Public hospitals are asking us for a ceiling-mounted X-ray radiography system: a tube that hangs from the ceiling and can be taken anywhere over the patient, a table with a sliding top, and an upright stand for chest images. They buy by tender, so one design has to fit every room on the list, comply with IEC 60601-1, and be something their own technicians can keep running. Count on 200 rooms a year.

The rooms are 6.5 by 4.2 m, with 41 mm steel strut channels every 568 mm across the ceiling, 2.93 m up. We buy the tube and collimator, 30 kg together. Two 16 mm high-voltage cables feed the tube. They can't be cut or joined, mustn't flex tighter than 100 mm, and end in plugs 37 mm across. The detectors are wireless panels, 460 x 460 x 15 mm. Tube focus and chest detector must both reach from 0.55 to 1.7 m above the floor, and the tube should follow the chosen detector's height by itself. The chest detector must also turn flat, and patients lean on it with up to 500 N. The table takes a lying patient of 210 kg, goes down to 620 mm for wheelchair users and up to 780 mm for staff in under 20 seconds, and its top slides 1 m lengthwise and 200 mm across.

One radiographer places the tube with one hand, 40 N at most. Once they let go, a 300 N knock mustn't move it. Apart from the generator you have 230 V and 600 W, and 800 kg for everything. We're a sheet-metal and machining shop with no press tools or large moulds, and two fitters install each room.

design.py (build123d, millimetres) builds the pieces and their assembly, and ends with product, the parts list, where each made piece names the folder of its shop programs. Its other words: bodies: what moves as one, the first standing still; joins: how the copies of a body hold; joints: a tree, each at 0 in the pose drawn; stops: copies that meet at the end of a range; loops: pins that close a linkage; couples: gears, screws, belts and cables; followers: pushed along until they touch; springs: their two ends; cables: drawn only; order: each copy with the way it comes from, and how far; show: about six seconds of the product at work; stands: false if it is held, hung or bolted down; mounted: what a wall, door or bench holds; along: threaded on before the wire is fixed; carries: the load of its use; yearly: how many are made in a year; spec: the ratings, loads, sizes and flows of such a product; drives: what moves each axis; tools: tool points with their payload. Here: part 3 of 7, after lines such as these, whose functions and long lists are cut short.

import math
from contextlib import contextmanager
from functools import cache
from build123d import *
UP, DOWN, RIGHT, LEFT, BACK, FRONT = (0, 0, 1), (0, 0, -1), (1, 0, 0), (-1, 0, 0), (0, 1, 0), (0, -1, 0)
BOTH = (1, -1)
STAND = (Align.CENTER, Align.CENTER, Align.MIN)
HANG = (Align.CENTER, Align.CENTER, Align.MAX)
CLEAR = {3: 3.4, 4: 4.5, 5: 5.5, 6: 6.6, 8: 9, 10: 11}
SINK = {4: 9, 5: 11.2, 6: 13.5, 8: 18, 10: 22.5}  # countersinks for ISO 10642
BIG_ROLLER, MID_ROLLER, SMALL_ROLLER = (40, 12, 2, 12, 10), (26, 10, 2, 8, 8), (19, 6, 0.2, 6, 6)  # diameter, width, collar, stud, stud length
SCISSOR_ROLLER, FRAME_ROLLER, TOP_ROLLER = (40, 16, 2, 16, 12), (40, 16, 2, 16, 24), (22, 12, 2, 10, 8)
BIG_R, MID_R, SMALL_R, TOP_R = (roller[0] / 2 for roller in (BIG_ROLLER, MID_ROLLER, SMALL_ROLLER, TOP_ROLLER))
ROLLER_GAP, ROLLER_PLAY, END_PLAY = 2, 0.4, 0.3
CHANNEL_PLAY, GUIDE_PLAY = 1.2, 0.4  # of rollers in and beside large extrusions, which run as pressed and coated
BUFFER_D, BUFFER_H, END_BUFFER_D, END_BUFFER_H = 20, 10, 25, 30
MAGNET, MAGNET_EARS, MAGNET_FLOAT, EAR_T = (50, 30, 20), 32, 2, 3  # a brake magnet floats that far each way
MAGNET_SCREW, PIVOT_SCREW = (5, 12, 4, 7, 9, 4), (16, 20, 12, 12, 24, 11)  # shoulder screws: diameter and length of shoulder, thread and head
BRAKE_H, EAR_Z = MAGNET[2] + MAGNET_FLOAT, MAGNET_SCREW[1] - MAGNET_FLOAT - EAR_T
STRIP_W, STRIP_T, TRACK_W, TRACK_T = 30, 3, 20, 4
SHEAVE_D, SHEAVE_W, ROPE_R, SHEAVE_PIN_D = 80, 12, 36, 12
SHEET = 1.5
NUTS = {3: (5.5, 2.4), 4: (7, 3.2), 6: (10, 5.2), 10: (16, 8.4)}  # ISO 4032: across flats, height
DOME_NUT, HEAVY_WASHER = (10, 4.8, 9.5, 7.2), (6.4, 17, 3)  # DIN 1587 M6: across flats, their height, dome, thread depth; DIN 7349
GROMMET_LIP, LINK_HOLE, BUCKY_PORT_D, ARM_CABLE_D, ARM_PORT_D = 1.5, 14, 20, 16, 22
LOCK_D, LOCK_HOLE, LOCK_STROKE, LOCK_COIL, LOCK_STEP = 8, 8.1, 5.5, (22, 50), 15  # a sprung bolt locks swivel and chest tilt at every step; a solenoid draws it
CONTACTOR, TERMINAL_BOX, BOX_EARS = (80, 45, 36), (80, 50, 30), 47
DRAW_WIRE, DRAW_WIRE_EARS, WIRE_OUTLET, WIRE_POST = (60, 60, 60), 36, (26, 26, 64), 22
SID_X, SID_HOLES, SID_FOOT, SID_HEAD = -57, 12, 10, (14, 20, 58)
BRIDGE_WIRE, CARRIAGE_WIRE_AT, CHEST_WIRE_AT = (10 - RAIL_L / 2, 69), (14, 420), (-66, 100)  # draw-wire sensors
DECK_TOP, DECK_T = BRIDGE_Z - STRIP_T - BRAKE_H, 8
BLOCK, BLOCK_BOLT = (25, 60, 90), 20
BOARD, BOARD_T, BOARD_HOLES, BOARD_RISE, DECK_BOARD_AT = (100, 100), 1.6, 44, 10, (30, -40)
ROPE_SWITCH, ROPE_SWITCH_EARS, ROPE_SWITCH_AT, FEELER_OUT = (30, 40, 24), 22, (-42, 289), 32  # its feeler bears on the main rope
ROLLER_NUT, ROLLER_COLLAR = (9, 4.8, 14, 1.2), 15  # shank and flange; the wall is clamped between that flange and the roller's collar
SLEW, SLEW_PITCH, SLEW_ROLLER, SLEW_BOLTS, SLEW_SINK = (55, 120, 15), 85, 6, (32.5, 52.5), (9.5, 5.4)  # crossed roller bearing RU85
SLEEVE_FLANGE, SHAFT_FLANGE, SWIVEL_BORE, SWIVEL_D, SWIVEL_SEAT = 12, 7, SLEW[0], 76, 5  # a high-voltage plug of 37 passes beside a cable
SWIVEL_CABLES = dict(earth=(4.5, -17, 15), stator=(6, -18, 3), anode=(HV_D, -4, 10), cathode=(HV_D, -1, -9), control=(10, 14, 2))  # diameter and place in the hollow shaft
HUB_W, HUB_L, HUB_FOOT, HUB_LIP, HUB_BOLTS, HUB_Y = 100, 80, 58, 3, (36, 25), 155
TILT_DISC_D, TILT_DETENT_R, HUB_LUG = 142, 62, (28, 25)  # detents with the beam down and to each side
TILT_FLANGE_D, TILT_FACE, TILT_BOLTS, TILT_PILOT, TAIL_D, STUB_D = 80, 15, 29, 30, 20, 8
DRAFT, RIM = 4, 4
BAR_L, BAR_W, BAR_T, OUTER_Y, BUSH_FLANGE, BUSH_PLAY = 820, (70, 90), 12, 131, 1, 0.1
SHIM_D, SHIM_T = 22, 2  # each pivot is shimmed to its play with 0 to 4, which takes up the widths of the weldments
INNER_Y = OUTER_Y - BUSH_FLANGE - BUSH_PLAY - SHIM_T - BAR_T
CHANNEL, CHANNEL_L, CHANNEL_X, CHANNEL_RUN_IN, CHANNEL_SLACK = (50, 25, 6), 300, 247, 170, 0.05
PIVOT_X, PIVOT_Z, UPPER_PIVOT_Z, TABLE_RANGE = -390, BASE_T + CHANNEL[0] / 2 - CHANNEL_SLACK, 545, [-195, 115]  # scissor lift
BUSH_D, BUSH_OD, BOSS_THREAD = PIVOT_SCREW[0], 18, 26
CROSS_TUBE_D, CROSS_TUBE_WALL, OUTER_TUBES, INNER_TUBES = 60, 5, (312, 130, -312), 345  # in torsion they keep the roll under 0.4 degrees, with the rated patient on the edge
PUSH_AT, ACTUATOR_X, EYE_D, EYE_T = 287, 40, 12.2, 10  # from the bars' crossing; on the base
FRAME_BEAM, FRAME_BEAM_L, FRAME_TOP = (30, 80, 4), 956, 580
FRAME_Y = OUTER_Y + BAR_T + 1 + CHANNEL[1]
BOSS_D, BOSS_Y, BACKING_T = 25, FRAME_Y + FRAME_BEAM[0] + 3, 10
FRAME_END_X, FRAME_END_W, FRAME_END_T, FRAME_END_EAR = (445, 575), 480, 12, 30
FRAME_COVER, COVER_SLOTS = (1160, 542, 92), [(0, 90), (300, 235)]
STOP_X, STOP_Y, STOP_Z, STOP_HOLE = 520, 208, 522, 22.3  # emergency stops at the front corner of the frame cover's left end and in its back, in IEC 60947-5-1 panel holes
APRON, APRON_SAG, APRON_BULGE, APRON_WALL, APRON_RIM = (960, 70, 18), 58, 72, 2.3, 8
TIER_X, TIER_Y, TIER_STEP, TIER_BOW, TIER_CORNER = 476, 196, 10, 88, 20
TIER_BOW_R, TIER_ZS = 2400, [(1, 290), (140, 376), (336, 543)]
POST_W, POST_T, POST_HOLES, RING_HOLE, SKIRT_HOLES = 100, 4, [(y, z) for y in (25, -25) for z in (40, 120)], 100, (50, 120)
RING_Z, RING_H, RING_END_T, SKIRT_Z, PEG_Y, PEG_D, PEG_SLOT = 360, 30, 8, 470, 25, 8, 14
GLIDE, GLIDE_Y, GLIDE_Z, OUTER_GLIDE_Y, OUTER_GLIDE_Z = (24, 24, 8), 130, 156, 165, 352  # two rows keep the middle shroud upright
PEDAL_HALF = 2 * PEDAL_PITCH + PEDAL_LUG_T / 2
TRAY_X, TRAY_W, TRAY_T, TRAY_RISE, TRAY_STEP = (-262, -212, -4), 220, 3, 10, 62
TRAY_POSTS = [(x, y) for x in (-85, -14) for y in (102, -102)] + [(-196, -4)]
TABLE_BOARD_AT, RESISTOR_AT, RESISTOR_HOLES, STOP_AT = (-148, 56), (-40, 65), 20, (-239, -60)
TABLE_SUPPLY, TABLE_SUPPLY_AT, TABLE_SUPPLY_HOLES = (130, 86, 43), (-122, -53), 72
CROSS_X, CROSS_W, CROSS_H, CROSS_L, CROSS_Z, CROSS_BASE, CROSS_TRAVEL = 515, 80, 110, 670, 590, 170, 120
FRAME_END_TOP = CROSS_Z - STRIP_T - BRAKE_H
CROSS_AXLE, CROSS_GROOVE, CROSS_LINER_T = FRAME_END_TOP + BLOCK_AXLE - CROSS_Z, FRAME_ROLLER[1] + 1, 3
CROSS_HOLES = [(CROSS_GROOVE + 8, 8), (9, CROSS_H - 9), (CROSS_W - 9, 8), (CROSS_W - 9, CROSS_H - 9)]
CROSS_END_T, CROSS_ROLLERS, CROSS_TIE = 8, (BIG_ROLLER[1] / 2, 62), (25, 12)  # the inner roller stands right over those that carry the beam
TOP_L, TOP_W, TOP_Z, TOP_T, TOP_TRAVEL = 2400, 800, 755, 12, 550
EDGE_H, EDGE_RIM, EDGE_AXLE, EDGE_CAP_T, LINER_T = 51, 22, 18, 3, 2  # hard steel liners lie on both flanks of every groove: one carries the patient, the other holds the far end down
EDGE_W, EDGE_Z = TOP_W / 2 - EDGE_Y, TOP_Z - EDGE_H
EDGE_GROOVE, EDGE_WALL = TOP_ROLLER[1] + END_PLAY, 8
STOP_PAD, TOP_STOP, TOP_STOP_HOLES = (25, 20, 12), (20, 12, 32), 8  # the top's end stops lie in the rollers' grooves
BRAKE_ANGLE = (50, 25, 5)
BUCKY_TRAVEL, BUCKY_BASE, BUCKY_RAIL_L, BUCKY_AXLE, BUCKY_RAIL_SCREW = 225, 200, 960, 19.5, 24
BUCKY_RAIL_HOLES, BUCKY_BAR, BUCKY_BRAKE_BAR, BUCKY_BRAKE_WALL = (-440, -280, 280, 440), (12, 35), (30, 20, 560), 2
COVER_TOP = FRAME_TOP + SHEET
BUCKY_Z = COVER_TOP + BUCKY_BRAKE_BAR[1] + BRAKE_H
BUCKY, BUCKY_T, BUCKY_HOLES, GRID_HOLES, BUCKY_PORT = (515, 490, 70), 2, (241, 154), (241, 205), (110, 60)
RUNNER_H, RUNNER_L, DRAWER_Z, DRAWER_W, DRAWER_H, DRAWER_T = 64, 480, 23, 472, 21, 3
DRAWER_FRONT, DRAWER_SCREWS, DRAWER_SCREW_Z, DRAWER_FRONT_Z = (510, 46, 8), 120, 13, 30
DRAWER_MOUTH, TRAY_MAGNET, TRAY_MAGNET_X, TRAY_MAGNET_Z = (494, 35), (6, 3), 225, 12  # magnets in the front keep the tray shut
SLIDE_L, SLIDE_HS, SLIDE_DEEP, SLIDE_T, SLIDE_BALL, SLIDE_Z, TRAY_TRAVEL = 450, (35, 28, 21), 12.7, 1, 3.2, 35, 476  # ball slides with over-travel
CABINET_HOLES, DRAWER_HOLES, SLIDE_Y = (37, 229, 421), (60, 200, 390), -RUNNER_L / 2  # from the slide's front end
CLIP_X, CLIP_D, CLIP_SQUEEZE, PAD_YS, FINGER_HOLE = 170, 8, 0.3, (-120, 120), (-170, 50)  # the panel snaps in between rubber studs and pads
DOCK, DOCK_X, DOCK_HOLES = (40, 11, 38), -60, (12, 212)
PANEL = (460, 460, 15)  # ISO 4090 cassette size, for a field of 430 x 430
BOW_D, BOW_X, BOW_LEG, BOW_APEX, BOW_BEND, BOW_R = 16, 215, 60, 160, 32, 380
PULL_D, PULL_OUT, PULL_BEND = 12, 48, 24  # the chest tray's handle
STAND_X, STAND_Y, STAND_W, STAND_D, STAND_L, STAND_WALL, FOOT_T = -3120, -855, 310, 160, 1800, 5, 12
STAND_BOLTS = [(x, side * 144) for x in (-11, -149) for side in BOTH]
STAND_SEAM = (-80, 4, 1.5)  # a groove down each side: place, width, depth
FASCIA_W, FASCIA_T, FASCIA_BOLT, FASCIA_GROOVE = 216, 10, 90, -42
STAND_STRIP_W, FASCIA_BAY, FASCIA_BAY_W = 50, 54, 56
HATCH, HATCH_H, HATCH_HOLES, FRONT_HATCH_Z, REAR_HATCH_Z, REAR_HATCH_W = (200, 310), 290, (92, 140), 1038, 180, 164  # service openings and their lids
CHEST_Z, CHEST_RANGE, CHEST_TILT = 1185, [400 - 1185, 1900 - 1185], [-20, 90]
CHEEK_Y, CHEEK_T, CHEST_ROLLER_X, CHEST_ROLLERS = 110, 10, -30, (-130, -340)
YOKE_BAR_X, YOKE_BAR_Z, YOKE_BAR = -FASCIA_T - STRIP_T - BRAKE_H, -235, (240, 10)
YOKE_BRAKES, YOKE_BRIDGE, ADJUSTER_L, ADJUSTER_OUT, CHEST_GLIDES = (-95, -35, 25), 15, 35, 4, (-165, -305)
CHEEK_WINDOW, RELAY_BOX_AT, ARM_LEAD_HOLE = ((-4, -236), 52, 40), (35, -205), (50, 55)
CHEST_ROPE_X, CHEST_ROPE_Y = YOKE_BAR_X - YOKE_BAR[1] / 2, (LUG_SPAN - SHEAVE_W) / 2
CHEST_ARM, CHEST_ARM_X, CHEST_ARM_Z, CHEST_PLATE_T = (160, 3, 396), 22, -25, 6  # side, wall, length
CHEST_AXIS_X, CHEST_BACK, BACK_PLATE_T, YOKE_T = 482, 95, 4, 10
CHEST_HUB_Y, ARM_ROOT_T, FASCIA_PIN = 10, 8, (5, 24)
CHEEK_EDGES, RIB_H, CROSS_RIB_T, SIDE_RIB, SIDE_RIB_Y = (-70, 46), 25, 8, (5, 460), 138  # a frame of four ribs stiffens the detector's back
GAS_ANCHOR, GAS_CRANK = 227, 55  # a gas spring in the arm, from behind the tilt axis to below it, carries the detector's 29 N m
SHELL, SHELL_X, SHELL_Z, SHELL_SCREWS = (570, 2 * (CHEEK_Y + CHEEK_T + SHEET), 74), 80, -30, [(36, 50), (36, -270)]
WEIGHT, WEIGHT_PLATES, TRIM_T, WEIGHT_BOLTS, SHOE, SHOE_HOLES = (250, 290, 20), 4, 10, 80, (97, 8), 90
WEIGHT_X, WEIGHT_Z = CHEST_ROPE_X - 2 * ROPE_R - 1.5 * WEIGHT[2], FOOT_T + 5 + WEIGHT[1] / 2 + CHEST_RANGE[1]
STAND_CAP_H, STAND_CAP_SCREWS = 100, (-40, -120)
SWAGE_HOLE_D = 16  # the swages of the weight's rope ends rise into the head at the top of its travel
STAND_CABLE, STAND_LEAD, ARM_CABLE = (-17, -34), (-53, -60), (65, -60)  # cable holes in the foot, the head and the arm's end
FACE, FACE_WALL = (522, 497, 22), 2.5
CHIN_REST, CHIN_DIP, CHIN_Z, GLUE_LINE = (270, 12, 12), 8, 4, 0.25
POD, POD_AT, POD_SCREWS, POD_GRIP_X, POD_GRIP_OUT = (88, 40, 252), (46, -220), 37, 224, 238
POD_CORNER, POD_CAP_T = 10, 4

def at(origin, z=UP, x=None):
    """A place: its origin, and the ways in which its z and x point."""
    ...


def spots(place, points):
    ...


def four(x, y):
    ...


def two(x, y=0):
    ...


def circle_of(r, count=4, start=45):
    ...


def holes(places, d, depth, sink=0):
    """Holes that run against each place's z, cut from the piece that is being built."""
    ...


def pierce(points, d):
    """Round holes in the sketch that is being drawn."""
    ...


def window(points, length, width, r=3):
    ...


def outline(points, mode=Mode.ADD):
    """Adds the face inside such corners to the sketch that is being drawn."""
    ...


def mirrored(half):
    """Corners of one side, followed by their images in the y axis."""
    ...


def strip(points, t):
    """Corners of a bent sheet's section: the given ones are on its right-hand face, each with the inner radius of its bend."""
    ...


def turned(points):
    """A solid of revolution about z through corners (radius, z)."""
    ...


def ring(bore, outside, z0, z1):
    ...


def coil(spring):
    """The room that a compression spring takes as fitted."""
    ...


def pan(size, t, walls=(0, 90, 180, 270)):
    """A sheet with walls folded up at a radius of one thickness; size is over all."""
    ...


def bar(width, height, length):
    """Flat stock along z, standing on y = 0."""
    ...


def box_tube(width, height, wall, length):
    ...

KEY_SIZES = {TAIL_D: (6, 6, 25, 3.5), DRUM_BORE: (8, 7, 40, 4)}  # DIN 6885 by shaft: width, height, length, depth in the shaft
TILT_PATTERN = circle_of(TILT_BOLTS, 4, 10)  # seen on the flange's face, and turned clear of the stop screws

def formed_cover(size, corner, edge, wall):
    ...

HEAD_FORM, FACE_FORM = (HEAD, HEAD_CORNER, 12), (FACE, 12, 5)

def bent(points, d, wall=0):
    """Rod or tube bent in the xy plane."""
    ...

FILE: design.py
def make_inner_tube():
    return ring(CROSS_TUBE_D - 2 * CROSS_TUBE_WALL, CROSS_TUBE_D, -INNER_Y, INNER_Y)


def make_push_tab():
    reach, rim = INNER_TUBES - PUSH_AT, CROSS_TUBE_D / 2 + 10
    with BuildPart() as part:
        with BuildSketch():
            outline([(16, -15, 12), (16, 15, 12), (-18, 16, 10), (-reach + 16, rim, 10), (-reach - rim, rim, rim - 2), (-reach - rim, -rim, rim - 2), (-reach + 16, -rim, 10), (-18, -16, 10)])
            pierce([(0, 0)], EYE_D)
            pierce([(-reach, 0)], CROSS_TUBE_D + 0.4)
        extrude(amount=EYE_T / 2, both=True)
    return part.part


def make_electronics_tray():
    left, step, right = TRAY_X
    with BuildPart() as part:
        with BuildSketch(Plane.XZ):
            outline(strip([(left, TRAY_STEP), (step, TRAY_STEP, TRAY_T), (step, 0, TRAY_T), (right, 0)], TRAY_T))
        extrude(amount=TRAY_W / 2, both=True)
        with BuildSketch(Plane.YZ.offset(step)):
            with Locations((44, 21)):
                RectangleRounded(110, 20, 6)  # leads
        extrude(amount=2 * TRAY_T, both=True, mode=Mode.SUBTRACT)
        top = Pos(0, 0, TRAY_T)
        holes(spots(top, TRAY_POSTS), CLEAR[4], TRAY_T)
        holes(spots(top * Pos(*TABLE_BOARD_AT), four(BOARD_HOLES, BOARD_HOLES)) + spots(top * Pos(*RESISTOR_AT), two(RESISTOR_HOLES, 11)), 3, TRAY_T)
        holes(spots(top * Pos(*TABLE_SUPPLY_AT), two(TABLE_SUPPLY_HOLES)), 4, TRAY_T)
        holes([Pos(*STOP_AT, TRAY_STEP + TRAY_T)], STOP_HOLE, TRAY_T)
    return part.part


# ================================================================ table: shrouds and frame
def tier_size(k):
    return TIER_X + k * TIER_STEP, TIER_Y + k * TIER_STEP


def tier_crown(k):
    """How far the outside of a shroud's bow stands from the table's middle."""
    x, y = tier_size(k)
    return y + TIER_BOW - (TIER_BOW_R + SHEET) * (math.hypot(1, TIER_BOW / x) - 1)


TIER_SCREWS, PEGS = ([p for p in POST_HOLES if p[0] > 0], [(RING_HOLE, RING_Z)], [(y, SKIRT_Z) for y in SKIRT_HOLES]), [(PEG_Y, RING_Z)]


def on_tier(k, pattern):
    return [at((side * tier_size(k)[0], -y, z - TIER_ZS[k][0]), (side, 0, 0)) for side in BOTH for y, z in pattern]


def shroud(k, notch=None):
    """Half of a pedestal tier, bowed toward -y; k = 0 is the lowest."""
    x, y = tier_size(k)
    with BuildPart() as part:
        with BuildSketch():
            outline(strip(mirrored([(-x, -1), (-x, -y, TIER_CORNER), (0, -y - TIER_BOW, TIER_BOW_R)]), SHEET))
        extrude(amount=TIER_ZS[k][1] - TIER_ZS[k][0])
        holes(on_tier(k, TIER_SCREWS[k]), CLEAR[4], SHEET)
        if k == 1:
            holes(on_tier(k, PEGS), CLEAR[PEG_D], SHEET)
        if notch:
            Box(notch[0], 1000, 2 * notch[1], mode=Mode.SUBTRACT)
    return part.part


def make_pedal_shroud():
    return shroud(0, (2 * PEDAL_HALF + 16, 39))


def make_lower_shroud():
    return shroud(0, (80, 39))  # rear cable port


def make_middle_shroud():
    return shroud(1)


def make_upper_shroud():
    return shroud(2)


def make_shroud_glide():
    with BuildPart() as part:
        with BuildSketch():
            RectangleRounded(GLIDE[0], GLIDE[1], 3)
        extrude(amount=GLIDE[2])
    return part.part


def make_ring_end():
    """Joins the halves of the middle shroud."""
    with BuildPart() as part:
        with BuildSketch():
            RectangleRounded(2 * RING_HOLE + 24, RING_H, 2)
            pierce(two(RING_HOLE), 4)
            pierce(two(PEG_Y), PEG_D)
        extrude(amount=-RING_END_T)
    return part.part

def make_frame_beam():
    with BuildPart() as part:
        add(box_tube(*FRAME_BEAM, FRAME_BEAM_L))
        holes([at((BUCKY_RAIL_Y + BUCKY_RAIL_SCREW - FRAME_Y - FRAME_BEAM[0] / 2, FRAME_BEAM[1] / 2, z), BACK) for z in BUCKY_RAIL_HOLES], RIVET_BODY + 0.1, FRAME_BEAM[2])
        holes([at((FRAME_BEAM[0] / 2, UPPER_PIVOT_Z - FRAME_TOP + FRAME_BEAM[1] / 2, end * PIVOT_X), RIGHT) for end in BOTH], BOSS_D, FRAME_BEAM[0])  # at both ends, so that it has no hand
    return part.part


def make_channel_backing():
    """Backs a channel's flange: a patient on either overhang presses the roller on the one or the other."""
    return bar(BACKING_T, CHANNEL[1], CHANNEL_L)


BUCKY_RAIL_Y = BUCKY_HOLES[1] + BUCKY_BAR[0] / 2 + ROLLER_GAP


def make_pivot_boss():
    """Welded into both walls of a frame beam."""
    r, length = BOSS_D / 2 - 0.05, BOSS_Y - OUTER_Y
    with BuildPart() as part:
        add(turned([(0, 0), (r, 0), (r, length - 0.5), (r - 0.5, length), (0, length)]))
        holes([Pos(0, 0, length)], 12, BOSS_THREAD)
    return part.part


def make_frame_end():
    """Slotted over the ends of the frame's beams; its origin is on its inner edge."""
    depth, notch = FRAME_END_X[1] - FRAME_END_X[0], FRAME_BEAM_L / 2 - FRAME_END_X[0]
    inner, outer = FRAME_Y - 0.2, FRAME_Y + FRAME_BEAM[0] + 0.2
    with BuildPart() as part:
        with BuildSketch():
            outline(mirrored([(inner, 0), (inner, notch), (outer, notch), (outer, -FRAME_END_EAR), (FRAME_END_W / 2, -FRAME_END_EAR, 5), (FRAME_END_W / 2, depth, 20)]))
            pierce([(-STOP_Y, STOP_X - FRAME_END_X[0])], 14)  # the stop button's lead
            pierce([(x + step, CROSS_X - ROLLER_GAP - BLOCK[0] / 2 - FRAME_END_X[0]) for x, step in four(CROSS_BASE, BLOCK_BOLT)], CLEAR[8])
            pierce([(side * MAGNET_EARS, CROSS_X + CROSS_W / 2 - FRAME_END_X[0]) for side in BOTH], 4)
        extrude(amount=-FRAME_END_T)
    return part.part


def make_shroud_hanger():
    """Carries the upper shroud. The middle one only hangs in its stirrup, so that the lift can raise it but never press it down."""
    top, peg = FRAME_END_TOP - FRAME_END_T - SKIRT_Z, RING_Z - SKIRT_Z
    tongue, shoulder = PEG_Y + 25, SKIRT_HOLES[1] + 15
    with BuildPart() as part:
        with BuildSketch():
            outline(mirrored([(tongue, peg - 20, 8), (tongue, -12, 8), (shoulder, -12, 4), (shoulder, 15, 4), (120, top)]))
            pierce([(side * y, 0) for side in BOTH for y in SKIRT_HOLES], 4)
            with Locations((0, peg - CAP_HEADS[PEG_D] / 2)):
                RectangleRounded(2 * PEG_Y + PEG_SLOT, 2 * (top - peg), 5, align=(Align.CENTER, Align.MIN), mode=Mode.SUBTRACT)
        extrude(amount=-POST_T)
    return part.part


def make_frame_cover():
    """Drawn on its back."""
    with BuildPart() as part:
        add(pan(FRAME_COVER, SHEET))
        with BuildSketch():
            with Locations(*four(CROSS_X - ROLLER_GAP - BLOCK[0] / 2, CROSS_BASE)):
                RectangleRounded(BLOCK[0] + 4, BLOCK[1] + 4, 2)
            with Locations(*two(CROSS_X + CROSS_W / 2)):
                RectangleRounded(MAGNET[1] + 3, 2 * MAGNET_EARS + 20, 2)
            with Locations(*[(x, side * (BUCKY_RAIL_Y + BUCKY_RAIL_SCREW)) for side in BOTH for x in BUCKY_RAIL_HOLES]):
                Circle(RIVET_HEAD / 2 + 0.5)
            with Locations(*COVER_SLOTS):
                SlotOverall(70, 24)  # cables
        extrude(amount=SHEET, mode=Mode.SUBTRACT)
        holes(COVER_STOPS, STOP_HOLE, SHEET)
    return part.part


COVER_STOPS = [at((FRAME_COVER[0] / 2, -STOP_Y, COVER_TOP - STOP_Z), RIGHT), at((-STOP_X, FRAME_COVER[1] / 2, COVER_TOP - STOP_Z), BACK)]


def apron_outline(grow):
    """Straight above, sagging below; y = 0 is the upper edge of the form."""
    x, height = APRON[0] / 2, APRON[1]
    slope = 2 * APRON_SAG / x
    lowest = -height - 2 * APRON_SAG - grow * math.hypot(1, slope)
    return mirrored([(x + grow, grow, 22 + grow), (x + grow, lowest + (x + grow) * slope, 22 + grow), (0, lowest, 1800 + grow)])


def apron_form(wall=0):
    """The belly in front of the frame, bulging toward +z."""
    x, height = APRON[0] / 2, APRON[2] + APRON_BULGE
    crown = (x**2 + APRON_BULGE**2) / (2 * APRON_BULGE)
    with BuildPart() as part:
        with BuildSketch():
            outline(apron_outline(wall))
        extrude(amount=height + 10, taper=DRAFT)
        with Locations(at((0, 0, height - crown), BACK)):
            Cylinder(crown + wall, 600, mode=Mode.INTERSECT)
        fillet(part.faces().sort_by(Axis.Z)[-1].edges(), 8 + wall)
    return part.part


def make_apron():
    with BuildPart() as part:
        with BuildSketch():
            outline(apron_outline(APRON_WALL + APRON_RIM))
        extrude(amount=APRON_WALL)
        add(apron_form(APRON_WALL))
        add(apron_form(), mode=Mode.SUBTRACT)
    return part.part


# ================================================================ table: floating top
CROSS_PADS = [at((CROSS_GROOVE, CROSS_AXLE, end * (CROSS_BASE + CROSS_TRAVEL + BIG_R + STOP_PAD[0] / 2)), LEFT, UP) for end in BOTH]  # backed by the cross ends
TOP_REACH = CROSS_X + CROSS_ROLLERS[1] + TOP_TRAVEL + TOP_R
EDGE_PADS = [at((EDGE_GROOVE, EDGE_AXLE, end * (TOP_REACH + STOP_PAD[0] / 2)), LEFT, UP) for end in BOTH]
EDGE_STOPS = [at((EDGE_GROOVE, EDGE_AXLE, end * (TOP_REACH + STOP_PAD[0] + TOP_STOP[2] / 2)), UP, BACK) for end in BOTH]
BUCKY_BUFFERS = [at((MID_ROLLER[1] + END_PLAY, BUCKY_AXLE, end * (BUCKY_BASE + BUCKY_TRAVEL + MID_R + BUFFER_D / 2)), LEFT) for end in BOTH]


def make_cross_beam():
    """Hollow extrusion along z, with the rollers' groove in its face x = 0."""
    low, high, web, w, h = CROSS_AXLE - BIG_R - ROLLER_PLAY - CROSS_LINER_T, CROSS_AXLE + BIG_R + CROSS_LINER_T, CROSS_GROOVE + 7, CROSS_W, CROSS_H
    with BuildPart() as part:
        with BuildSketch():
            outline([(0, 0), (w, 0, 3), (w, h, 3), (0, h, 3), (0, high), (CROSS_GROOVE, high), (CROSS_GROOVE, low), (0, low)])
            outline([(*p, 2) for p in [(web, 15), (web + 8, 15), (web + 8, 6), (w - 16, 6), (w - 16, 15), (w - 6, 15), (w - 6, h - 16), (w - 16, h - 16), (w - 16, h - 6), (16, h - 6), (16, h - 16), (6, h - 16),
                                       (6, high + 8), (web, high + 8)]], Mode.SUBTRACT)
        extrude(amount=CROSS_L / 2, both=True)
        holes([at((*p, end * CROSS_L / 2), (0, 0, end)) for end in BOTH for p in CROSS_HOLES], 6, 22)
    return part.part


def make_cross_end():
    axle = EDGE_Z + EDGE_AXLE - CROSS_Z
    top, ear = axle + 13, CROSS_ROLLERS[0] - 14
    with BuildPart() as part:
        with BuildSketch():
            outline([(0, 0, 3), (CROSS_W, 0, 3), (CROSS_W, top, 3), (ear, top, 5), (ear, axle - 13, 5), (0, CROSS_H - 9, 5)])
            pierce(CROSS_HOLES, CLEAR[6])
            pierce([(x, axle) for x in CROSS_ROLLERS], TOP_ROLLER[3])
        extrude(amount=CROSS_END_T / 2, both=True)
    return part.part


def make_cross_tie():
    """One in front and one behind close the cross beams to a frame, which cannot spread off its rollers."""
    with BuildPart() as part:
        add(bar(*CROSS_TIE, 2 * (CROSS_X + CROSS_W)))
        holes([at((CROSS_HOLES[0][1] - CROSS_TIE[0] / 2, 0, side * (CROSS_X + x)), FRONT) for side in BOTH for x, _ in CROSS_HOLES[::2]], CLEAR[6], CROSS_TIE[1])
    return part.part


ANGLE_Z = EDGE_Z - STRIP_T - BRAKE_H - BRAKE_ANGLE[2]
ANGLE_BRAKE = at((ROLLER_GAP + EDGE_W / 2, BRAKE_ANGLE[2], 0), BACK, UP)


def make_brake_angle():
    reach, height, wall = BRAKE_ANGLE
    with BuildPart() as part:
        with BuildSketch():
            outline([(0, 0), (reach, 0), (reach, wall), (wall, wall), (wall, height), (0, height)])
        extrude(amount=CROSS_W / 2, both=True)
        holes([at((0, CROSS_Z + y - ANGLE_Z, x - CROSS_W / 2), LEFT) for x, y in CROSS_HOLES[1::2]], CLEAR[6], wall)
        holes(spots(ANGLE_BRAKE, two(MAGNET_EARS)), 4, wall)
    return part.part


def top_stop_screws(height):
    return [at((0, height, end * TOP_STOP_HOLES), BACK) for end in BOTH]


def make_edge_rail():
    """Along z: the rollers' groove at x = 0, a rebate for the panel above, an accessory groove outside."""
    low, high, web, seat = EDGE_AXLE - TOP_R - ROLLER_PLAY - LINER_T, EDGE_AXLE + TOP_R + LINER_T, EDGE_GROOVE, EDGE_H - TOP_T
    inner, outer, floor, roof = web + EDGE_WALL, EDGE_W - EDGE_WALL, EDGE_WALL + 2, seat - EDGE_WALL
    with BuildPart() as part:
        with BuildSketch():
            outline([(0, 0), (EDGE_W, 0, 8), (EDGE_W, 22), (EDGE_W - 2, 23), (EDGE_W - 2, 29), (EDGE_W, 30), (EDGE_W, EDGE_H, 4), (EDGE_W - EDGE_RIM, EDGE_H),
                     (EDGE_W - EDGE_RIM, seat), (0, seat), (0, high), (web, high), (web, low), (0, low)])
            outline([(inner, floor, 2), (outer, floor, 4), (outer, seat - 1, 2), (outer - 6, seat - 1, 2), (outer - 6, roof, 2), (inner, roof, 2)], Mode.SUBTRACT)
        extrude(amount=TOP_L / 2 - EDGE_CAP_T, both=True)
        holes([stop * p for stop in EDGE_STOPS for p in top_stop_screws(0)], 6, EDGE_WALL)
    return part.part


def make_top_stop():
    with BuildPart() as part:
        add(bar(*TOP_STOP))
        holes(top_stop_screws(TOP_STOP[1]), CLEAR[6], TOP_STOP[1], SINK[6])
    return part.part


def make_stop_pad():
    """A roller presses it lengthwise against steel."""
    with BuildPart() as part:
        with BuildSketch():
            RectangleRounded(*STOP_PAD[:2], 2)
        extrude(amount=STOP_PAD[2])
    return part.part


def make_edge_cap():
    with BuildPart() as part:
        with BuildSketch():
            outline([(0, 0), (EDGE_W, 0, 8), (EDGE_W, EDGE_H, 4), (EDGE_W - EDGE_RIM, EDGE_H), (EDGE_W - EDGE_RIM, EDGE_H - TOP_T), (0, EDGE_H - TOP_T)])
        extrude(amount=EDGE_CAP_T / 2, both=True)
    return part.part


def make_top_panel():
    """Carbon-fibre skins of 1 mm on a foam core, bought cut to size; its layers are one solid"""
    with BuildPart() as part:
        with BuildSketch():
            RectangleRounded(TOP_L, TOP_W - 2 * EDGE_RIM - 1, 2)
        extrude(amount=TOP_T)
    return part.part


def make_edge_liner():
    return bar(TOP_ROLLER[1], LINER_T, TOP_L - 20)


def make_cross_liner():
    return bar(FRAME_ROLLER[1], CROSS_LINER_T, CROSS_L - 10)


def make_top_brake_strip():
    return bar(STRIP_W, STRIP_T, TOP_L - 100)


def make_cross_brake_strip():
    return bar(STRIP_W, STRIP_T, 2 * CROSS_TRAVEL + 100)


def make_detector_rail():
    low, high, web = BUCKY_AXLE - MID_R, BUCKY_AXLE + MID_R + ROLLER_PLAY, MID_ROLLER[1] + END_PLAY
    with BuildPart() as part:
        with BuildSketch():
            outline([(0, 0), (32, 0), (32, 5), (web + 6, 5, 2), (web + 6, high + 5, 2), (0, high + 5), (0, high), (web, high), (web, low), (0, low)])
        extrude(amount=BUCKY_RAIL_L / 2, both=True)
        holes([at((BUCKY_RAIL_SCREW, 5, z), BACK) for z in BUCKY_RAIL_HOLES], CLEAR[5], 5)
        holes(BUCKY_BUFFERS, 6, 6)
    return part.part


BUCKY_ROLLERS = [at((BUCKY_BAR[0] / 2, COVER_TOP + BUCKY_AXLE - BUCKY_Z + BUCKY_BAR[1], end * BUCKY_BASE), RIGHT) for end in BOTH]


def make_detector_bar():
    with BuildPart() as part:
        add(bar(*BUCKY_BAR, 2 * BUCKY_HOLES[0] + 20))
        holes([at((0, 0, end * BUCKY_HOLES[0]), FRONT) for end in BOTH], CLEAR[5], BUCKY_BAR[1])
        holes(BUCKY_ROLLERS, 8, BUCKY_BAR[0])
    return part.part


def make_detector_brake_bar():
    return box_tube(*BUCKY_BRAKE_BAR[:2], BUCKY_BRAKE_WALL, BUCKY_BRAKE_BAR[2])


# ================================================================ detector housing
POD_HOLES = [(POD_AT[0] + side * POD_SCREWS, POD_AT[1]) for side in BOTH]
DOCK_SCREWS = [(side * DOCK_HOLES[0], DOCK_HOLES[1]) for side in BOTH]
PANEL_CLIPS = four(CLIP_X, (PANEL[1] + CLIP_D) / 2 - CLIP_SQUEEZE)


def make_detector_housing():
    """Open toward the beam, +z; the tray goes in from -y."""
    with BuildPart() as part:
        add(pan(BUCKY, BUCKY_T))
        with BuildSketch(Plane.XZ):
            with Locations((0, SLIDE_Z)):
                RectangleRounded(*DRAWER_MOUTH, 2)
        extrude(amount=BUCKY[1] / 2, mode=Mode.SUBTRACT)
        floor = Pos(0, 0, BUCKY_T)
        holes(spots(floor, four(*BUCKY_HOLES)), CLEAR[5], BUCKY_T)
        holes(spots(floor, POD_HOLES), CLEAR[4], BUCKY_T)
        holes(spots(floor, two(MAGNET_EARS)), MAGNET_SCREW[2] + 0.1, BUCKY_T)
        holes(spots(floor * Pos(DOCK_X, 0), DOCK_SCREWS), 3, BUCKY_T)
        holes(spots(floor, [(POD_GRIP_X, POD_AT[1])]), CLEAR[6], BUCKY_T)
        holes(spots(floor, [BUCKY_PORT, POD_AT]), BUCKY_PORT_D, BUCKY_T)  # cables
    return part.part


def make_tray_runner():
    """A channel along z, with the screws on x = 0. A ball slide lies in it, and it is drilled for either hand."""
    web = DRAWER_W / 2 + SLIDE_DEEP - BUCKY_HOLES[0]
    with BuildPart() as part:
        with BuildSketch():
            outline([(-8, 0), (12, 0), (12, RUNNER_H), (-8, RUNNER_H), (-8, RUNNER_H - 8), (web, RUNNER_H - 8, 2), (web, 8, 2), (-8, 8)])
        extrude(amount=RUNNER_L / 2, both=True)
        holes([at((0, 0, end * BUCKY_HOLES[1]), FRONT) for end in BOTH] + [at((0, RUNNER_H, end * GRID_HOLES[1]), BACK) for end in BOTH], 5, 8)
        holes([at((web, SLIDE_Z - BUCKY_T, end * (SLIDE_Y + y)), LEFT) for end in BOTH for y in CABINET_HOLES], 4, 8)
    return part.part


def drawer_lip(x, depth=0):
    """Two places on the inside of the tray's lip."""
    return spots(at((0, DRAWER_T - BUCKY[1] / 2 - depth, DRAWER_SCREW_Z), BACK), two(x))


def make_detector_tray():
    """Open at the rear, where the panel's edge meets the charging dock."""
    with BuildPart() as part:
        with Locations((0, 1)):
            add(pan((DRAWER_W, BUCKY[1] + 2, DRAWER_H), DRAWER_T, (0, 180, 270)))
        with BuildSketch():
            with Locations((0, BUCKY[1] / 2)):
                RectangleRounded(2 * CLIP_X - 40, 60, 5)
            with Locations((0, FINGER_HOLE[0])):
                Circle(FINGER_HOLE[1] / 2)
        extrude(amount=DRAWER_T, mode=Mode.SUBTRACT)
        holes(drawer_lip(DRAWER_SCREWS), CLEAR[4], DRAWER_T)
        holes(drawer_lip(BOW_X), CLEAR[6], DRAWER_T)
        holes(spots(Pos(0, 0, DRAWER_T), PANEL_CLIPS), 4, DRAWER_T)
        holes([at((side * DRAWER_W / 2, SLIDE_Y + y, SLIDE_Z - DRAWER_Z), (side, 0, 0)) for side in BOTH for y in DRAWER_HOLES], CLEAR[4], DRAWER_T)
    return part.part


TRAY_MAGNETS = [(side * TRAY_MAGNET_X, TRAY_MAGNET_Z - DRAWER_Z - DRAWER_SCREW_Z) for side in BOTH]


def make_tray_front():
    with BuildPart() as part:
        with BuildSketch():
            with Locations((0, DRAWER_FRONT_Z - DRAWER_Z - DRAWER_SCREW_Z)):
                RectangleRounded(*DRAWER_FRONT[:2], 5)
            pierce(two(DRAWER_SCREWS), 4)
            pierce(two(BOW_X), CLEAR[6])
        extrude(amount=DRAWER_FRONT[2])
        holes(spots(Pos(0, 0, TRAY_MAGNET[1]), TRAY_MAGNETS), TRAY_MAGNET[0] + 0.1, TRAY_MAGNET[1])
    return part.part


BOW_PATH = mirrored([(BOW_X, 0), (BOW_X, -BOW_LEG, BOW_BEND), (0, -BOW_APEX, BOW_R)])
PULL_PATH = mirrored([(BOW_X, 0), (BOW_X, -PULL_OUT, PULL_BEND)])


def tray_handle(points, d):
    with BuildPart() as part:
        add(bent(points, d))
        holes(spots(at((0, 0, 0), BACK), two(BOW_X)), 6, 16)
    return part.part


def make_bow_handle():
    return tray_handle(BOW_PATH, BOW_D)


def make_tray_pull():
    return tray_handle(PULL_PATH, PULL_D)


# ================================================================ chest stand
GROOVE_Y = CHEEK_Y + CHEEK_T + ROLLER_GAP + BIG_ROLLER[1] + CHANNEL_PLAY
CHEST_AXLES = [(CHEST_ROLLER_X + side * CHANNEL_PLAY / 2, z) for side, z in zip(BOTH, CHEST_ROLLERS)]  # the overhang holds the upper rollers forward and the lower ones back
STAND_BUFFERS = [at((CHEST_ROLLER_X, side * GROOVE_Y, CHEST_Z + end + roller + way * (BIG_R + BUFFER_D / 2) - FOOT_T), (0, -side, 0))
                 for end, roller, way in zip(CHEST_RANGE, CHEST_ROLLERS[::-1], (-1, 1)) for side in BOTH]


FRONT_HATCH, REAR_HATCH = at((0, 0, FRONT_HATCH_Z), RIGHT), at((-STAND_D, 0, REAR_HATCH_Z), LEFT)
HATCH_SCREWS = four(*HATCH_HOLES)


def make_stand_hatch():
    with BuildPart() as part:
        with BuildSketch():
            RectangleRounded(*HATCH, 6)
            pierce(HATCH_SCREWS, CLEAR[4])
        extrude(amount=SHEET)
    return part.part


def make_stand_column():
    """An extrusion open toward +x: roller grooves in front, the counterweight's shaft behind."""
    half, mouth, shaft = STAND_W / 2, CHEEK_Y + CHEEK_T + ROLLER_GAP, WEIGHT[0] / 2 + SHOE[1] + CHANNEL_PLAY
    web, front, rear = GROOVE_Y, CHEST_AXLES[0][0] + BIG_R, CHEST_AXLES[1][0] - BIG_R
    side = [(-STAND_D, half, 8), (0, half, 8), (0, mouth, 1), (front, mouth), (front, web), (rear, web), (rear, mouth), (-57, mouth), (-57, shaft), (STAND_WALL - STAND_D, shaft)]
    with BuildPart() as part:
        with BuildSketch():
            outline(side + [(x, -y, *r) for x, y, *r in reversed(side)])
            window([(x, s * (half - 9.5)) for x in (-47, -113) for s in BOTH], 57, 10, 2)
            window([(STAND_SEAM[0], s * half) for s in BOTH], STAND_SEAM[1], 2 * STAND_SEAM[2], 0.5)
        extrude(amount=STAND_L)
        holes([at((*p, z), way) for z, way in ((0, DOWN), (STAND_L, UP)) for p in STAND_BOLTS], 8, 26)
        holes(STAND_BUFFERS, 6, 7)
        with BuildSketch(Plane(REAR_HATCH)):
            RectangleRounded(REAR_HATCH_W, HATCH_H, 12)  # for the front anchors and the counterweight's rope ends
        extrude(amount=-STAND_WALL, mode=Mode.SUBTRACT)
        holes(spots(REAR_HATCH, HATCH_SCREWS), 4, STAND_WALL)
    return part.part


def make_stand_fascia():
    """Closes the column's front between the two slots of the carriage. Rope nuts, glide screws and magnets are reached through two openings beside the brake strip."""
    with BuildPart() as part:
        with BuildSketch():
            RectangleRounded(FASCIA_T, FASCIA_W, 1, align=(Align.MAX, Align.CENTER))
            window([(0, FASCIA_GROOVE)], 5, 10, 1)
            window([(-FASCIA_T, side * FASCIA_BAY) for side in BOTH], 8, FASCIA_BAY_W, 2)
        extrude(amount=STAND_L)
        with BuildSketch(Plane(FRONT_HATCH)):
            with Locations(*two(FASCIA_BAY)):
                RectangleRounded(FASCIA_BAY_W + 1, HATCH_H, 12)
        extrude(amount=-FASCIA_T, mode=Mode.SUBTRACT)
        holes(spots(FRONT_HATCH, HATCH_SCREWS), 4, FASCIA_T)
        holes(spots(Pos(0, 0, STAND_L), FASCIA_BOLTS), 5, 18)
        holes([at((*p, 0), DOWN) for p in FASCIA_BOLTS], FASCIA_PIN[0] + 0.2, 14)
    return part.part


def make_stand_brake_strip():
    return bar(STAND_STRIP_W, STRIP_T, STAND_L - 60)


FASCIA_BOLTS = [(-FASCIA_T / 2, side * FASCIA_BOLT) for side in BOTH]


def make_stand_foot():
    with BuildPart() as part:
        with BuildSketch():
            with Locations((-STAND_D / 2 - 20, 0)):
                RectangleRounded(STAND_D + 48, STAND_W + 6, 8)
            pierce([(x, side * 100) for x in (-STAND_D - 22, -40) for side in BOTH], 14)  # floor anchors
            pierce([STAND_CABLE], 22)
        extrude(amount=FOOT_T)
        holes([at((*p, 0), DOWN) for p in STAND_BOLTS], CLEAR[8], FOOT_T, SINK[8])
        holes([at((*p, 0), DOWN) for p in FASCIA_BOLTS], FASCIA_PIN[0], FOOT_T)
    return part.part


CHEST_WIRE_Y = CHEST_WIRE_AT[1] - DRAW_WIRE[0] / 2 - 1


def make_stand_head():
    with BuildPart() as part:
        with BuildSketch():
            RectangleRounded(STAND_D, STAND_W, 8, align=(Align.MAX, Align.CENTER))
            pierce(STAND_BOLTS, CLEAR[8])
            pierce(FASCIA_BOLTS, CLEAR[5])
            window([(CHEST_ROPE_X - ROPE_R, side * CHEST_ROPE_Y) for side in BOTH], 2 * ROPE_R + 14, 10, 4)  # the ropes' bights come up here before the sheaves go in
            pierce([(CHEST_ROPE_X - 2 * ROPE_R, side * CHEST_ROPE_Y) for side in BOTH], SWAGE_HOLE_D)
            pierce([(CHEST_WIRE_AT[0], CHEST_WIRE_AT[1] + side * DRAW_WIRE_EARS) for side in BOTH], 4)
            pierce([(CHEST_ROPE_X, CHEST_WIRE_Y), STAND_LEAD], 10)
        extrude(amount=DECK_T)
        holes([at((x, side * STAND_W / 2, DECK_T / 2), (0, side, 0)) for x in STAND_CAP_SCREWS for side in BOTH], 4, 12)
    return part.part


STAND_CAP_HOLES = [at((x + STAND_D / 2, side * (STAND_W / 2 + SHEET), STAND_CAP_H - 12), (0, side, 0)) for x in STAND_CAP_SCREWS for side in BOTH]


def make_stand_cap():
    with BuildPart() as part:
        add(pan((STAND_D + 2 * SHEET + 1, STAND_W + 2 * SHEET, STAND_CAP_H), SHEET))
        holes(STAND_CAP_HOLES, CLEAR[4], SHEET)
    return part.part


def make_weight_plate():
    with BuildPart() as part:
        with BuildSketch():
            RectangleRounded(*WEIGHT[:2], 4)
            pierce(two(0, WEIGHT_BOLTS), CLEAR[10])
        extrude(amount=WEIGHT[2])
        holes(spots(at((0, WEIGHT[1] / 2, WEIGHT[2] / 2), BACK), two(CHEST_ROPE_Y)), 6, 18)
        holes([at((side * WEIGHT[0] / 2, y, WEIGHT[2] / 2), (side, 0, 0)) for side, y in four(1, SHOE_HOLES)], 5, 16)
    return part.part


def make_trim_plate():
    with BuildPart() as part:
        with BuildSketch():
            RectangleRounded(*WEIGHT[:2], 4)
        extrude(amount=TRIM_T)
        holes(spots(Pos(0, 0, TRIM_T), two(0, WEIGHT_BOLTS)), CLEAR[10], TRIM_T, SINK[10])
    return part.part


SHOE_X = STAND_WALL - STAND_D + 0.5 + SHOE[0] / 2
SHOE_SPOTS = [(WEIGHT_X + 1.5 * WEIGHT[2] - SHOE_X, side * SHOE_HOLES) for side in BOTH]


def make_weight_shoe():
    with BuildPart() as part:
        with BuildSketch():
            RectangleRounded(SHOE[0], WEIGHT[1] - 20, 8)
        extrude(amount=SHOE[1])
        holes(spots(Pos(0, 0, SHOE[1]), SHOE_SPOTS), CLEAR[5], SHOE[1], SINK[5])
    return part.part


def make_carriage_cheek():
    """Reaches through a slot of the column: x = 0 is the column's face, y = 0 the detector's middle."""
    top, bottom, inner = CHEST_ROLLERS[0] + 22, CHEST_ROLLERS[1] - 22, CHEST_ROLLER_X - 19
    with BuildPart() as part:
        with BuildSketch():
            outline([(inner, bottom, 8), (-8, bottom, 8), (-4, -300, 5), (50, -300, 8), (50, 70, 8), (8, 70, 4), (8, top, 5), (inner, top, 8)])
            pierce(CHEST_AXLES, 12)
            pierce([(CHEST_ROLLER_X, z) for z in CHEST_GLIDES], 8)
            pierce(SHELL_SCREWS + [(RELAY_BOX_AT[0], RELAY_BOX_AT[1] + side * BOX_EARS) for side in BOTH], 4)
            window(CHEEK_WINDOW[:1], *CHEEK_WINDOW[1:], 8)  # cables go round the fascia's edge
        extrude(amount=CHEEK_T / 2, both=True)
    return part.part


YOKE_EDGE = at((0, YOKE_BAR[0] / 2, -YOKE_BAR[1] / 2), BACK)


def make_rope_yoke():
    """Carries three brake magnets. Each rope's stud has two nuts in a window, by which the ropes are set to share the load."""
    with BuildPart() as part:
        with BuildSketch():
            Rectangle(2 * CHEEK_Y, YOKE_BAR[0])
            pierce([(side * MAGNET_EARS, y) for y in YOKE_BRAKES for side in BOTH], 4)
            window([(side * CHEST_ROPE_Y, YOKE_BAR[0] / 2 - YOKE_BRIDGE - 20) for side in BOTH], 24, 40)
            window([(side * 73, -10) for side in BOTH], 42, 180, 10)
        extrude(amount=-YOKE_BAR[1])
        holes(spots(YOKE_EDGE, two(CHEST_ROPE_Y)), CLEAR[6], YOKE_BRIDGE)
        holes([YOKE_EDGE * Pos(CHEST_WIRE_Y, 0)], 4, 10)
    return part.part


def make_arm_root():
    with BuildPart() as part:
        with BuildSketch():
            Rectangle(2 * CHEEK_Y, CHEST_ARM[0] + 20)
            pierce([(0, 0)], 110)  # hand hole
        extrude(amount=-ARM_ROOT_T)
    return part.part


def make_chest_arm():
    with BuildPart() as part:
        add(box_tube(CHEST_ARM[0], *CHEST_ARM))
        holes([at((-CHEST_ARM[0] / 2, 0, CHEST_AXIS_X - GAS_ANCHOR - CHEST_ARM_X - CHEST_ARM[2] / 2), LEFT)], GAS_TH + 0.5, CHEST_ARM[1])
        holes([at((ARM_LEAD_HOLE[1], -CHEST_ARM[0] / 2, ARM_LEAD_HOLE[0] - CHEST_ARM_X - CHEST_ARM[2] / 2), FRONT)], ARM_PORT_D, CHEST_ARM[1])
    return part.part


def make_arm_end():
    with BuildPart() as part:
        with BuildSketch():
            RectangleRounded(CHEST_ARM[0], CHEST_ARM[0], 2 * CHEST_ARM[1])
            pierce([ARM_CABLE], ARM_CABLE_D)
            window([(-58, -3)], 36, 110, 6)  # the gas spring and the tilt cheek's rim
        extrude(amount=CHEST_PLATE_T)
    return part.part


def make_hub_shelf():
    root = CHEST_ARM_X + CHEST_ARM[2] + CHEST_PLATE_T - CHEST_AXIS_X
    with BuildPart() as part:
        with BuildSketch():
            outline([(root, -HUB_L / 2), (HUB_W / 2, -HUB_L / 2, 5), (HUB_W / 2, HUB_L / 2, 5), (root, HUB_L / 2)])
            pierce(four(*HUB_BOLTS), CLEAR[8])
        extrude(amount=-YOKE_T)
    return part.part


def make_carriage_shell():
    """Its x points up."""
    with BuildPart() as part:
        add(pan(SHELL, SHEET))
        with BuildSketch():
            with Locations((CHEST_ARM_Z - SHELL_Z, 0)):
                RectangleRounded(CHEST_ARM[0] + 4, CHEST_ARM[0] + 4, 6)
        extrude(amount=SHEET, mode=Mode.SUBTRACT)
        holes(SHELL_HOLES, CLEAR[4], SHEET)
    return part.part


SHELL_HOLES = [at((z - SHELL_Z, side * SHELL[1] / 2, SHELL_X - x), (0, side, 0)) for x, z in SHELL_SCREWS for side in BOTH]


def make_tilt_cheek():
    """The lock's bolt finds a hole in its rim at both ends of the tilt and at every step between."""
    reach, (low, high), rim = CHEST_BACK - BACK_PLATE_T, CHEEK_EDGES, TILT_DETENT_R + 10
    with BuildPart() as part:
        with BuildSketch():
            outline([(-42, rim, 24), (-42, -40, 30), (-12, low, 15), (reach, low), (reach, high), (58, high, 4), (36, rim, 50)])
            pierce([circle_of(TILT_DETENT_R, 1, 90 - tilt)[0] for tilt in (CHEST_TILT[0], *range(0, CHEST_TILT[1] + 1, LOCK_STEP))], LOCK_HOLE)
            pierce([(0, 0)], TILT_PILOT)
            pierce(TILT_PATTERN, CLEAR[8])
            pierce([(0, -GAS_CRANK)], GAS_TH)
        extrude(amount=YOKE_T)
    return part.part

def make_detector_back():
    """Four arms for the housing's screws; one is widened to carry pod and grip."""
    x, y, side = BUCKY_HOLES[0] + 12, BUCKY_HOLES[1] + 14, POD_AT[1] - POD[1] / 2 - 2
    with BuildPart() as part:
        with BuildSketch():
            outline([(-x, -y, 8), (-60, -y, 20), (-10, side, 10), (x, side, 8),
                     *mirrored([(x, 35 - y, 10), (150, -60, 30), (150, 60, 30), (x, y - 35, 10), (x, y, 8)])])
            pierce(four(*BUCKY_HOLES), CLEAR[5])
            pierce(POD_HOLES, CLEAR[4])
            pierce([(POD_GRIP_X, POD_AT[1])], CLEAR[6])
            pierce([BUCKY_PORT, POD_AT], BUCKY_PORT_D + 6)
        extrude(amount=-BACK_PLATE_T)
    return part.part


def make_cross_rib():
    return bar(CROSS_RIB_T, RIB_H, 2 * SIDE_RIB_Y - SIDE_RIB[0])


def make_side_rib():
    return bar(SIDE_RIB[0], RIB_H, SIDE_RIB[1])


def make_detector_face():
    with BuildPart() as part:
        add(formed_cover(*FACE_FORM, FACE_WALL))
        holes(spots(Pos(0, 0, FACE[2] + FACE_WALL), four(*GRID_HOLES)), CLEAR[5], 3)
    return part.part


def make_chin_rest():
    """Lies on the top edge of the face, hollowed in the middle."""
    half, height = CHIN_REST[0] / 2, CHIN_REST[1]
    with BuildPart() as part:
        with BuildSketch():
            outline(mirrored([(half, 0), (half, height, 10), (half / 2, height, 100), (half / 6, height - CHIN_DIP, 100)]))
        extrude(amount=CHIN_REST[2])
    return part.part


CHIN_SEAT = Pos(-FACE[0] / 2 - FACE_WALL - GLUE_LINE, 0) * Rot(0, DRAFT, 0) * at((0, 0, CHIN_Z), UP, BACK)


def make_control_pod():
    """A hollow extrusion that stands out behind the detector from z = 0; the grip plugs into its side at +x."""
    height, width, length = POD
    x, y, port = height / 2 - 3, width / 2 - 3, POD_SCREWS - 5
    with BuildPart() as part:
        with BuildSketch():
            RectangleRounded(height, width, POD_CORNER)
            outline(mirrored([(x, -y, POD_CORNER - 3), (x, -5, 1), (port, -5, 3), (port, 5, 3), (x, 5, 1), (x, y, POD_CORNER - 3)]), Mode.SUBTRACT)
        extrude(amount=length)
        holes(spots(at((0, 0, 0), DOWN), two(POD_SCREWS)), 4, 16)
        holes([at((height / 2, 0, POD_GRIP_OUT), RIGHT)], BOW_D + 0.3, 25)
        holes([at((0, width / 2, length / 2), BACK)], 12, 4)  # the keypad's tail
    return part.part


def make_pod_cap():
    with BuildPart() as part:
        with BuildSketch():
            RectangleRounded(*POD[:2], POD_CORNER)
        extrude(amount=POD_CAP_T)
    return part.part


CHEST_GRIP_PATH = [(0, 0), (0, POD_GRIP_OUT, BOW_BEND), (POD_AT[0] + POD[0] / 2 - 24 - POD_GRIP_X, POD_GRIP_OUT)]


def make_chest_grip():
    with BuildPart() as part:
        add(bent(CHEST_GRIP_PATH, BOW_D))
        holes([at((0, 0, 0), FRONT)], 6, 16)
    return part.part


# ================================================================ bought parts
SCREW_NORMS = {"Cap": "ISO4762", "Button": "ISO7380", "Flat": "ISO10642", "Set": "ISO4026"}
CAP_HEADS, BUTTON_HEADS = {3: 5.5, 4: 7, 5: 8.5, 6: 10, 8: 13, 10: 16}, {3: 5.7, 4: 7.6, 5: 9.5, 6: 10.5, 8: 14}


def make_screw(kind, d, length):
    r = d / 2
    if kind == "Cap":
        head = [(r, 0), (CAP_HEADS[d] / 2, 0), (CAP_HEADS[d] / 2, 0.9 * d), (0.45 * CAP_HEADS[d], d), (0, d)]
    elif kind == "Button":
        head = [(r, 0), (BUTTON_HEADS[d] / 2, 0), (BUTTON_HEADS[d] / 2, 0.1 * d), (0.37 * BUTTON_HEADS[d], 0.4 * d, 0.9 * d), (0.4 * d, 0.55 * d), (0, 0.55 * d)]
    elif kind == "Flat":
        head = [(r, -0.62 * d), (1.12 * d, 0), (0, 0)]
    else:
        head = [(r, 0), (0, 0)]
    with BuildPart() as part:
        add(turned([(0, -length), (r - 0.4, -length), (r, 0.4 - length), *head]))
        with BuildSketch(Plane.XY.offset(head[-1][1])):
            RegularPolygon({"Cap": 0.4, "Set": 0.25}.get(kind, 0.31) * d, 6, major_radius=False)
        extrude(amount=-(0.55 if kind == "Cap" else 0.35) * d, mode=Mode.SUBTRACT)
    return part.part


def make_nut(d):
    flats, height = NUTS[d]
    with BuildPart() as part:
        with BuildSketch():
            RegularPolygon(flats / 2, 6, major_radius=False)
            pierce([(0, 0)], d)
        extrude(amount=height)
    return part.part


def make_dome_nut():
    flats, height, dome, depth = DOME_NUT
    with BuildPart() as part:
        with BuildSketch():
            RegularPolygon(flats / 2, 6, major_radius=False)
        extrude(amount=height)
        Cylinder(dome / 2, depth, align=STAND)
        with Locations((0, 0, depth)):
            Sphere(dome / 2, arc_size1=0, align=STAND)
        Cylinder(GAS_TH / 2, depth, align=STAND, mode=Mode.SUBTRACT)
    return part.part


def make_heavy_washer():
    return ring(*HEAVY_WASHER[:2], 0, HEAVY_WASHER[2])


def make_grommet(hole, t):
    """For a plate that lies between z = 0 and t."""
    bore, r, rim, low, high = hole / 2 - GROMMET_LIP, hole / 2, hole / 2 + GROMMET_LIP, -GROMMET_LIP, t + GROMMET_LIP
    return turned([(bore, low, 1), (rim, low, 1), (rim, 0), (r, 0), (r, t), (rim, t), (rim, high, 1), (bore, high, 1)])


def make_standoff(d, length):
    with BuildPart() as part:
        with BuildSketch():
            RegularPolygon(CAP_HEADS[d] / 2, 6, major_radius=False)
        extrude(amount=length)
        Cylinder(d / 2, 6, align=HANG)
        holes([Pos(0, 0, length)], d, 9)
    return part.part


def make_shoulder_screw(d, length, thread_d, thread_l, head_d, head_l):
    """ISO 7379; the shoulder's end is z = 0."""
    r, rim, top = d / 2 - 0.02, head_d / 2, length + head_l
    with BuildPart() as part:
        add(turned([(0, -thread_l), (thread_d / 2, -thread_l), (thread_d / 2, 0), (r, 0), (r, length), (rim, length), (rim, top - 0.5), (rim - 0.5, top), (0, top)]))
        with BuildSketch(Plane.XY.offset(top)):
            RegularPolygon(d / 4, 6, major_radius=False)
        extrude(amount=-head_l / 2, mode=Mode.SUBTRACT)
    return part.part


def make_bush():
    return turned([(BUSH_D / 2, -11), (BUSH_OD / 2 + 0.02, -11), (BUSH_OD / 2 + 0.02, 0), (12, 0), (12, BUSH_FLANGE), (BUSH_D / 2, BUSH_FLANGE)])


def make_shim_pack():
    return ring(BUSH_D + 0.1, SHIM_D, 0, SHIM_T)


def make_clevis_pin(head=4):
    return turned([(0, -34), (5.5, -34), (6, -33.5), (6, -31.4), (5.75, -31.4), (5.75, -30.3), (6, -30.3), (6, 0), (9, 0), (9, head), (0, head)])


def make_key(shaft):
    width, height, length, _ = KEY_SIZES[shaft]
    with BuildPart() as part:
        with BuildSketch():
            SlotOverall(length, width)
        extrude(amount=height)
    return part.part


def make_dowel(d, length):
    return turned([(0, 0), (0.4 * d, 0), (d / 2, 0.1 * d), (d / 2, length - 0.1 * d), (0.4 * d, length), (0, length)])


def make_strain_relief():
    """Takes the pull of cable store and reel off the cables' plugs; its rim lies on the heads of the arm's screws."""
    r = SWIVEL_BORE / 2 + 0.2
    with BuildPart() as part:
        add(turned([(0, -3), (r + 4, -3), (r + 4, 0), (r, 0), (r, 20, 2), (0, 20)]))
        for d, x, y in SWIVEL_CABLES.values():
            holes([Pos(x, y, 20)], d, 23)
    return part.part


def make_roller(d, width, collar, stud, length, seat=0):
    """A sealed bearing on a threaded stud, which is tightened by its hexagon socket. Stud and turning ring are one solid"""
    r, top, seat = d / 2, collar + width, seat / 2 or 0.8 * stud
    with BuildPart() as part:
        add(turned([(0, -length), (stud / 2, -length), (stud / 2, 0), (seat, 0), (seat, collar), (r - 0.5, collar), (r, collar + 0.5), (r, top - 0.5), (r - 0.5, top), (0, top)]))
        with BuildSketch(Plane.XY.offset(top)):
            RegularPolygon(stud / 4, 6, major_radius=False)
        extrude(amount=-width / 2, mode=Mode.SUBTRACT)
    return part.part


def make_roller_nut():
    shank, length, flange, t = ROLLER_NUT
    bore = SMALL_ROLLER[3] / 2
    return turned([(bore, -length), (shank / 2 - 0.3, -length), (shank / 2 + 0.02, 0.3 - length), (shank / 2 + 0.02, 0), (flange / 2, 0), (flange / 2, t), (bore, t)])


def make_spring_pin(d, length):
    with BuildPart() as part:
        add(make_dowel(d, length))
        Cylinder(0.3 * d, length, align=STAND, mode=Mode.SUBTRACT)
        Box(0.1 * d, d, length, align=(Align.CENTER, Align.MIN, Align.MIN), mode=Mode.SUBTRACT)
    return part.part


def make_buffer(d, height):
    return turned([(0, -6), (3, -6), (3, 0), (d / 2, 0), (d / 2, height, 1), (0, height)])


def make_bearing_ring(size, outer):
    bore, outside, width = size
    race = bore + 0.32 * (outside - bore)
    return ring(race + 0.5, outside, 0, width) if outer else ring(bore, race, 0, width)


def slew_ring(edge, side):
    """A ring of the crossed roller bearing; the row of rollers is drawn as a ridge on the inner one, side = -1."""
    r, h, c = SLEW_PITCH / 2 + 0.1 * side, 0.7 * SLEW_ROLLER, SLEW[2] / 2
    return turned([(r, 0), (edge, 0), (edge, 2 * c), (r, 2 * c), (r, c + h), (r + h, c), (r, c - h)])


def make_slew_outer_ring():
    seats = spots(Pos(0, 0, SLEW[2]), circle_of(SLEW_BOLTS[1], 8))
    with BuildPart() as part:
        add(slew_ring(SLEW[1] / 2, 1))
        holes(seats, CLEAR[5], SLEW[2])
        holes(seats, *SLEW_SINK)
    return part.part


def make_slew_inner_ring():
    with BuildPart() as part:
        add(slew_ring(SLEW[0] / 2, -1))
        holes(SLEW_THREADS, 5, SLEW[2])
    return part.part


SLEW_THREADS = spots(Pos(0, 0, SLEW[2]), circle_of(SLEW_BOLTS[0], 8))


MAGNET_SPRING = dict(wire=0.6, outer=8, active_coils=4, free_length=12, fitted_length=EAR_Z)


def make_magnet_spring():
    """Two of them lay a released magnet against its strip with 8 N."""
    return coil(MAGNET_SPRING)


def make_brake_magnet():
    """It slides on two shoulder screws above its seat, z = 0, and so follows its strip and carries none of the rollers' load."""
    with BuildPart() as part:
        with BuildSketch(Plane.XY.offset(EAR_Z)):
            RectangleRounded(2 * MAGNET_EARS + 14, MAGNET[1], 3)
            pierce(two(MAGNET_EARS), MAGNET_SCREW[0] + 0.2)
        extrude(amount=EAR_T)
        with Locations((0, 0, MAGNET_FLOAT)):
            Box(*MAGNET, align=STAND)
    return part.part


def make_sid_switch():
    with BuildPart() as part:
        Box(2 * SID_HOLES + 12, SID_HEAD[1], SID_FOOT, align=STAND)
        Box(*SID_HEAD, align=STAND)
        holes(spots(Pos(0, 0, SID_FOOT), two(SID_HOLES)), CLEAR[4], SID_FOOT)
    return part.part


def make_rope_switch():
    with BuildPart() as part:
        add(flanged_box(ROPE_SWITCH, ROPE_SWITCH_EARS))
        holes([FEELER], 8.1, 24)
    return part.part


def make_rope_switch_feeler():
    """The taut rope holds it pressed in. Plunger and roller are one solid"""
    with BuildPart() as part:
        with Locations(FEELER * Pos(0, 0, -20)):
            Cylinder(4, FEELER_OUT + 14, align=STAND)
        with Locations(FEELER * at((0, 0, FEELER_OUT - 6.5), RIGHT)):
            Cylinder(6, 12)
    return part.part


FEELER = at((0, ROPE_SWITCH[1] / 2, ROPE_SWITCH[2] / 2), BACK)
